Hello,

We fit out network racks and small wall cabinets for offices and shops. Much of what goes in them, such as modems, small switches and storage boxes, has no rack ears of its own. We need a fixed, vented 1U cantilever shelf for it to stand on. Many of our racks have only two posts, so the front pair must carry everything.

The rack is 19 inch to EIA-310 / IEC 60297: 450 mm clear between the posts, screw holes 465.1 mm apart across and 31.75 mm apart in height, and 44.45 mm per unit. Our installers bring M6 cage nuts and screws, with washers to suit. The shelf may reach 350 mm behind the posts. It must not foul whatever is mounted directly below it.

The equipment measures up to 400 x 250 mm and weighs up to 15 kg. It often gets pushed to the back, so its weight can sit 180 mm behind the posts. It runs warm underneath, so at least 7% of the supporting surface should be open. We also strap things down with 4.8 mm cable ties.

One person fits the shelf, often on a ladder, holding it by the front edge with one hand. Please keep it under 2.2 kg, with no cut edge where the hand goes. It must come out forwards with only a screwdriver and with its neighbours left in place. Any metal that can be touched must be earthed to the rack through the mounting. The rooms are dry, and we want it black.

We expect to take 4,000 a year. This is a cheap product and will be bought on price. Your sheet-metal shop would make it in lots of a few hundred. We won't pay for a large press tool, and there is no labour to spare for joining pieces.

Regards,
Purchasing, network installations

**Design reasoning**

**What the two posts must carry**

The brief's worst load is 15 kg centred 180 mm back: 150 N x 0.18 m = 27 N m. I rate the shelf at 20 kg, evenly spread over a 300 mm depth. Its centre is then 148.5 mm behind the post faces, which gives 200 N x 0.1485 m = 29.7 N m and covers the brief's case. The shelf's own 18 N adds about 2.7 N m, so each side carries about 16.2 N m.

The load tips the rear down. The top of each ear presses on its post and the bottom pulls on the lower screw. Over the 31.75 mm between screws, that pull is 16,200 / 31.75 = 510 N.

**Design decisions**

1. **One folded blank, with no joints.** The alternative is a flat tray with two separate side brackets. Even two joints per bracket would mean 16,000 joints a year, all of them in the load path. The ears can instead be cut from the same blank, as extensions of the side flanges. One piece also leaves no joint in the shelf to work loose.

2. **Deck at the top of the unit, flanges down.** A deck at the bottom would let equipment use the shelf's own unit. But I estimate 3 mm of sag in mid-deck at 20 kg, and there is only about 0.5 mm to the unit boundary. The deck could sag onto the unit below, and its vents would lie close to that unit's lid. With the deck on top, the sag and the air space both stay inside the shelf's own unit. The price is that equipment occupies the units above.

3. **The ear folds set the steel and the gauge.** The flange itself has strength to spare. At the front relief it is 39.8 mm high and 1.5 mm thick, so its section modulus is 1.5 x 39.8² / 6 = 396 mm³ and the stress is 16,200 / 396 = 41 MPa. The ear is bent across its thickness, which is far harder on it. I estimate a peak of about 250 MPa at its fold at the rating, still to be tested.
   - Ordinary DC01 sheet can yield below that. I use S355MC, the cold-forming grade of S355 structural steel, with a yield of 355 MPa.
   - Bending stress goes with the inverse square of thickness. At 1.2 mm the peak would be 250 x (1.5 / 1.2)² = 390 MPa, which is over yield.
   - At 2 mm the shelf would weigh 1.8 x 2 / 1.5 = 2.4 kg, which is over the limit. So the sheet is 1.5 mm.
   - The inside bend radius is 1.2 mm. Plain S355 needs a larger radius and must not be substituted.

4. **A body as wide as the rack allows.** At 446 mm it passes the 450 mm opening with 2 mm a side. A narrower body would lengthen the ear's overhang to the screws. A body more than 1.6 mm wider would put the ear's inside radius on the post's edge; here the radius ends 0.8 mm short of it when the shelf is centred.

5. **Level slots, and a strip under the screw heads.** Each ear has two slots, 10.5 x 7 mm. They give an M6 screw 2.25 mm of float each way across the rack. One loose steel strip per ear, 16 x 41.9 x 1.5 mm, lies under both heads. Its edge comes within 1.6 mm of the flange's outer face, where a bare 12 mm head would stop 3.6 mm away and bend the ear more.
   - Washers of 16 mm would come as close, but they reach 8 mm from their screws, and the unit boundary is only 6.35 mm away. They would overhang it by 1.65 mm and could foul a neighbour's screw head, or a panel thicker than the 1.5 mm ear. The strip ends (41.9 - 31.75) / 2 = 5.1 mm from the screws, about 1.3 mm inside the boundary.
   - Teeth 0.2 mm high on the strip's back bite through the ear's coat and earth the shelf. They sink into the coat and aren't drawn. The strip is plated, since powder coat would insulate it from the screws.

6. **A round relief where three faces meet.** The ear fold, side fold and deck need a gap between them to form. The whole load passes beside that gap, and a narrow slit would concentrate stress at its end. The relief is therefore R3.5 in the flange, and runs at 45 degrees across the side fold to an R2 corner in the deck.

7. **Flanges that taper.** The bending moment falls to nothing at the rear. Over the last 120 mm the flange drops from 43.5 mm to 10.5 mm, the height of the rear lip. This saves about 47 g.

8. **A hem at the hand, a lip at the back.** Both stiffen a free edge of the deck. A plain lip at the front would be stiffer, but its cut edge would point down into the fingers. The hem is 10 mm wide and 5.4 mm thick with a round nose; its cut edge faces the rear, under the deck. Its 2.4 mm gap lets cleaning liquid drain. It stops 5.5 mm short of each ear's flange, to leave room for the hemming tool.

9. **Vents in the middle, solid borders.** There are 104 slots, 4 x 30 mm, in four rows of 26. Each opens 116.6 mm², so 12,120 of 133,800 mm² is open, or 9.1%. Solid borders of 65 mm at the front, 55 mm at the rear and 96 mm at the sides keep the deck stiff. A 4.8 mm tie running across the shelf passes flat through the slots' length.

**Making it, 4,000 a year in lots**

- **Turret punch.** A die set for a blank half a metre wide would not pay. A cluster tool cuts several vents per stroke, which is why they share one size and an even pitch. The blank lies deck side up, so the burr ends up under the deck. The edges are then brushed.
- **Press brake.** One hem and five folds share one inside radius. At the rear corners a 0.5 mm gap and a small relief keep lip and flanges apart, with no weld.
- **Powder coat, black, about 80 micrometres.** Two 3.2 mm holes in the rear lip take the line's hooks. They sit 3 mm clear of the fold and leave a 1.6 mm web to the lip's edge.
- **Strips, two per shelf.** The turret punches them from the same sheet and pricks the teeth with a pointed tool. The burr comes out on the toothed side, which faces the ear. They are zinc plated, passivated black and packed loose with the shelf.

**Bought parts, supplied by the installer**

- Four M6 cage nuts and four M6 x 16 pan head screws. The strips take the place of washers.

**Folding order**

1. Punch the holes, then the outline; brush the edges.
2. Hem the front.
3. Fold the ears, then the rear lip.
4. Fold the side flanges, which swings both ears outward.
5. Check the slots on a rack gauge, then coat.

**Fitting in the rack**

1. Clip the cage nuts into the posts.
2. Slide the shelf in until its ears meet the posts.
3. Start each ear's lower screw with a strip already on it, teeth toward the ear; one hand can do this while the other holds the shelf. Turn both strips upright and start the upper screws through them; level and tighten.
4. Load it, with heavy items toward the front.

**Check against the brief**

The model still lacks two changes called for below: the hem's cut edge turned in out of fingers' reach, and teeth on both faces of the strips.

| Target | Verdict |
|---|---|
| Rack fit | Met: 482.6 mm over the ears, slots at 465.1 x 31.75 mm |
| One unit high | Met for the unloaded shelf: 43.5 mm bare, about 43.7 mm coated |
| Clear of the unit below | To be tested for flange droop under load; the strips end about 1.3 mm inside the boundary |
| Up to 350 mm behind the posts | Met: 298.5 mm |
| Equipment 400 x 250 mm | Met: deck 446 x 300 mm overall |
| 15 kg at 180 mm | To be tested; covered by the 20 kg rating on estimate |
| 7% open | Met: 9.1% |
| 4.8 mm ties | Met for ties running side to side; with equipment wider than about 250 mm the slots lie beneath it, so the tie must run between it and the deck |
| Under 2.2 kg | Met: about 1.8 kg |
| No cut edge at the hand | Missed: the nose is round, but fingertips can reach the hem's brushed cut edge, 10 mm back under the deck. Before release, that edge must be turned in where fingers can't reach it. How a press brake can close the hem over a turned-in edge, in 1.5 mm steel, has to be worked out and tried |
| Black | Met: black powder coat |
| Out forwards, screwdriver only | Met: four screws, a 446 mm body, and strips that clear the neighbours' screw heads |
| Earthed to the rack | To be tested, with strips toothed on both faces |
| 4,000 a year, no large press tool, no joining | Met |
| Cheap | Not costed; the sheet-metal shop has to price the shelf and its strips in lots of a few hundred |

**Weak spots**

- A strip put on back to front doesn't earth the shelf. Both are toothed, so that one put on rightly is enough, but with both reversed the shelf is unearthed. Before release the strips need teeth on both faces.
- A hard sideways knock at full load may yield small spots at the ear roots. The load test must include such a knock; if the ears stay bent, their roots must be stiffened. Bare screw heads without the strips also leave less margin.
- The shelf can be hung deck down as a tray, but a heavy load then sags into the unit below, which should be left free.

design.py (build123d, millimetres) builds the pieces and their assembly, and ends with product, the parts list, where each made piece names the folder of its shop programs. Its other words: bodies: what moves as one, the first standing still; order: each copy with the way it comes from, and how far; stands: false if it is held, hung or bolted down; mounted: what a wall, door or bench holds; carries: the load of its use; yearly: how many are made in a year; spec: the ratings, loads, sizes and flows of such a product; tools: tool points with their payload.

FILE: design.py
"""1U vented cantilever rack shelf: one folded steel blank, ears toward +y, and two loose strips for its screws."""
import math

from build123d import *


# Rack face: EIA-310 / IEC 60297, 19 inch, 1U, M6 screws
PANEL_WIDTH = 482.6
HEIGHT = 43.5  # bare; the coat brings it to the 1U panel's height
HOLE_SPAN = 465.1
HOLE_PITCH = 31.75
EAR_SLOT_LENGTH = 10.5
EAR_SLOT_WIDTH = 7
EAR_CORNER = 2.5
EAR_DROP = 0.8  # its top edge, below the deck

# Strips, one under each ear's two screw heads; washers as wide would overhang the unit
STRIP_WIDTH = 16
STRIP_HEIGHT = HEIGHT - 2 * EAR_DROP  # centred on the screws, and no higher than the ear
STRIP_HOLE = 6.6

# Sheet and folds
GRADE = "S355MC, EN 10149-2, pickled"  # for cold forming: it folds and hems at half a thickness
MATERIAL = "structural steel S355"
THICKNESS = 1.5
BEND_RADIUS = 1.2  # inside radius
OUTER_RADIUS = BEND_RADIUS + THICKNESS

# Tray
WIDTH = 446  # passes the 450 opening, and keeps the ears' overhang short
DEPTH = 300
TAPER_LENGTH = 120
LIP_HEIGHT = 10.5
LIP_HOLE = 3.2  # leaves a web of one thickness to the lip's edge
LIP_HOLE_SPAN = 420
LIP_HOLE_DROP = OUTER_RADIUS + 2 * THICKNESS + LIP_HOLE / 2  # below the deck, clear of the fold
HEM_WIDTH = 10  # stiffens and rounds the front edge; hung deck down, equipment slides in over it
HEM_LENGTH = 432  # leaves room for the hemming tool between the ears

# Corners
SEAM_GAP = 0.5  # between the rear lip and each side flange
CORNER_RELIEF = OUTER_RADIUS + 0.25  # from the rear corner, along each fold
REAR_LIP_LENGTH = WIDTH - 2 * (THICKNESS + SEAM_GAP)
DECK_EDGE = WIDTH / 2 - OUTER_RADIUS  # where the side fold leaves the deck
EAR_ROOT = WIDTH / 2 - THICKNESS  # inner face of the side flange
EAR_LENGTH = PANEL_WIDTH / 2 - EAR_ROOT

# Relief between each ear's fold and the side fold: wide and shallow, since the whole load passes here
RELIEF_RADIUS = 3.5  # in the flange
RELIEF_CORNER = 2  # in the deck
RELIEF_CENTRE = 6.5  # behind the front face
RELIEF_RISE = RELIEF_RADIUS * math.sin(math.radians(45))  # of its centre, above the flange's flat
FOLD_START = RELIEF_CENTRE + RELIEF_RISE  # the side fold starts here on the flange
RUN_OUT = 2.8  # and so much further back on the deck, at 45 degrees in the flat

# Vents
VENT_LENGTH = 30
VENT_WIDTH = 4
VENT_PITCH = 10
VENT_COLUMNS = 26
ROW_PITCH = 50
VENT_ROWS = 4
VENT_CENTRE = 155  # behind the front face

RATED_KG = 20  # evenly spread


def fold(plane, leg_x, leg_y):
    """Section of a right-angle fold, its outside corner at the plane's origin."""
    with BuildSketch(plane) as section:
        for inset, radius, mode in ((0, OUTER_RADIUS, Mode.ADD), (THICKNESS, BEND_RADIUS, Mode.SUBTRACT)):
            with BuildSketch(mode=mode) as corner:
                with Locations((inset, inset)):
                    Rectangle(2 * leg_x, 2 * leg_y, align=Align.MIN)
                fillet(corner.vertices().sort_by_distance((0, 0, 0))[0], radius)
        Rectangle(leg_x, leg_y, align=Align.MIN, mode=Mode.INTERSECT)
    return section.sketch


def make_shelf():
    side = Plane.YZ.offset(WIDTH / 2)
    with BuildPart() as shelf:
        # Right ear, with two slots for the rack's screws
        root = Plane((EAR_ROOT, 0, 0), x_dir=(0, -1, 0), z_dir=(0, 0, 1))
        extrude(fold(root, FOLD_START, EAR_LENGTH), HEIGHT - EAR_DROP)
        fillet(shelf.edges().filter_by(Axis.Y).group_by(Axis.X)[-1], EAR_CORNER)
        with BuildSketch(Plane.XZ):
            with Locations((HOLE_SPAN / 2, HEIGHT / 2)), GridLocations(0, HOLE_PITCH, 1, 2):
                SlotOverall(EAR_SLOT_LENGTH, EAR_SLOT_WIDTH)
        extrude(amount=THICKNESS, mode=Mode.SUBTRACT)

        # Round relief behind the ear's fold
        with BuildSketch(side):
            with Locations((-RELIEF_CENTRE, HEIGHT - OUTER_RADIUS + RELIEF_RISE)):
                Circle(RELIEF_RADIUS)
        extrude(amount=-THICKNESS, mode=Mode.SUBTRACT)

        # Right half of the deck, with its side flange
        across = Plane((WIDTH / 2, -FOLD_START, HEIGHT), x_dir=(-1, 0, 0), z_dir=(0, -1, 0))
        extrude(fold(across, WIDTH / 2, HEIGHT), DEPTH - FOLD_START)
        with BuildSketch(side):
            Polygon((-DEPTH, 0), (TAPER_LENGTH - DEPTH, 0), (-DEPTH, HEIGHT - LIP_HEIGHT), align=None)
        extrude(amount=-THICKNESS, mode=Mode.SUBTRACT)

        # The relief runs out on a slant across the side fold and into the deck
        fold_axis = Plane((DECK_EDGE, -FOLD_START, HEIGHT - OUTER_RADIUS), x_dir=(1, 0, 0), z_dir=(0, -1, 0))
        with BuildSketch(fold_axis) as quadrant:
            Rectangle(2 * THICKNESS, 2 * THICKNESS, align=Align.MIN)
        add(Solid.extrude_linear_with_rotation(quadrant.sketch.face(), fold_axis.origin, (0, -RUN_OUT, 0), 90),
            mode=Mode.SUBTRACT)
        gap = DECK_EDGE - HEM_LENGTH / 2
        with BuildSketch(Plane.XY.offset(HEIGHT)) as relief:
            with Locations((DECK_EDGE, -FOLD_START - RUN_OUT)):
                Polygon((0, 0), (0, RUN_OUT), (-gap, RUN_OUT), (-gap, -gap), align=None)
            fillet(relief.vertices().sort_by(Axis.Y)[0], RELIEF_CORNER)
        extrude(amount=-THICKNESS, mode=Mode.SUBTRACT)

        # Rear lip, between the flange tips
        with Locations((0, -DEPTH, HEIGHT)):
            Box(EAR_ROOT, OUTER_RADIUS, OUTER_RADIUS, align=(Align.MIN, Align.MIN, Align.MAX), mode=Mode.SUBTRACT)
        rear = Plane((0, -DEPTH, HEIGHT), x_dir=(0, 0, -1), z_dir=(1, 0, 0))
        extrude(fold(rear, LIP_HEIGHT, OUTER_RADIUS), REAR_LIP_LENGTH / 2)
        with Locations((WIDTH / 2, -DEPTH, HEIGHT)):
            Box(2 * CORNER_RELIEF, 2 * CORNER_RELIEF, 2 * CORNER_RELIEF, mode=Mode.SUBTRACT)
        with BuildSketch(Plane.XZ.offset(DEPTH)):
            with Locations((LIP_HOLE_SPAN / 2, HEIGHT - LIP_HOLE_DROP)):
                Circle(LIP_HOLE / 2)
        extrude(amount=-THICKNESS, mode=Mode.SUBTRACT)

        # Open hem under the front edge
        with BuildSketch(Plane.YZ):
            with Locations((-HEM_WIDTH, HEIGHT - OUTER_RADIUS)):
                SlotOverall(2 * HEM_WIDTH, 2 * OUTER_RADIUS)
                SlotOverall(2 * (HEM_WIDTH - THICKNESS), 2 * BEND_RADIUS, mode=Mode.SUBTRACT)
                Rectangle(HEM_WIDTH, 2 * OUTER_RADIUS, align=(Align.MIN, Align.CENTER), mode=Mode.INTERSECT)
        extrude(amount=HEM_LENGTH / 2)

        mirror(about=Plane.YZ)

        # Vents
        with BuildSketch(Plane.XY.offset(HEIGHT)):
            with Locations((0, -VENT_CENTRE)), GridLocations(VENT_PITCH, ROW_PITCH, VENT_COLUMNS, VENT_ROWS):
                SlotOverall(VENT_LENGTH, VENT_WIDTH, rotation=90)
        extrude(amount=-THICKNESS, mode=Mode.SUBTRACT)
    return shelf.part


def make_strip():
    """Strip centred between its two screws, its back on the ear; the teeth sink into the coat and aren't drawn."""
    with BuildPart() as strip:
        with BuildSketch(Plane.XZ):
            RectangleRounded(STRIP_WIDTH, STRIP_HEIGHT, EAR_CORNER)
            with GridLocations(0, HOLE_PITCH, 1, 2):
                Circle(STRIP_HOLE / 2, mode=Mode.SUBTRACT)
        extrude(amount=-THICKNESS)
    return strip.part


if __name__ == "__main__":
    assembly = Compound(children=[
        Location((0, 0, 0)) * make_shelf(),  # Shelf-1
        Location((-HOLE_SPAN / 2, 0, HEIGHT / 2)) * make_strip(),  # Strip-1
        Location((HOLE_SPAN / 2, 0, HEIGHT / 2)) * make_strip(),  # Strip-2
    ])

product = {
    "name": "1U vented cantilever rack shelf",
    "yearly": 4000,
    "pieces": {
        "Shelf": {"folder": "shelf", "material": MATERIAL, "finish": "black paint"},  # powder coat
        "Strip": {"folder": "strip", "material": MATERIAL, "finish": "black paint"},  # in fact black zinc, to conduct
    },
    "bodies": {"shelf": ["Shelf-1", "Strip-1", "Strip-2"]},
    "order": [
        {"put": ["Shelf-1"]},
        {"put": ["Strip-1"], "from": [0, 1, 0], "travel": 20},
        {"put": ["Strip-2"], "from": [0, 1, 0], "travel": 20},
    ],
    "carries": [{"on": ["Shelf-1"], "newtons": 10 * RATED_KG}],
    "stands": False,
    # By its ears alone, on the rack's four M6 screws, which also clamp the strips;
    # the strips are toothed, and earth the shelf through the coat
    "mounted": ["Shelf-1", "Strip-1", "Strip-2"],
    "spec": {
        "size": [PANEL_WIDTH, DEPTH + THICKNESS, HEIGHT],  # with the strips
        "grams": 1800,
        "rated_kg": RATED_KG,
        "mates": [["Shelf-1", "rack 19 1U"]],
        "swap": {"pull": [0, 1, 0], "grip": "Shelf-1", "tools": True},
    },
}
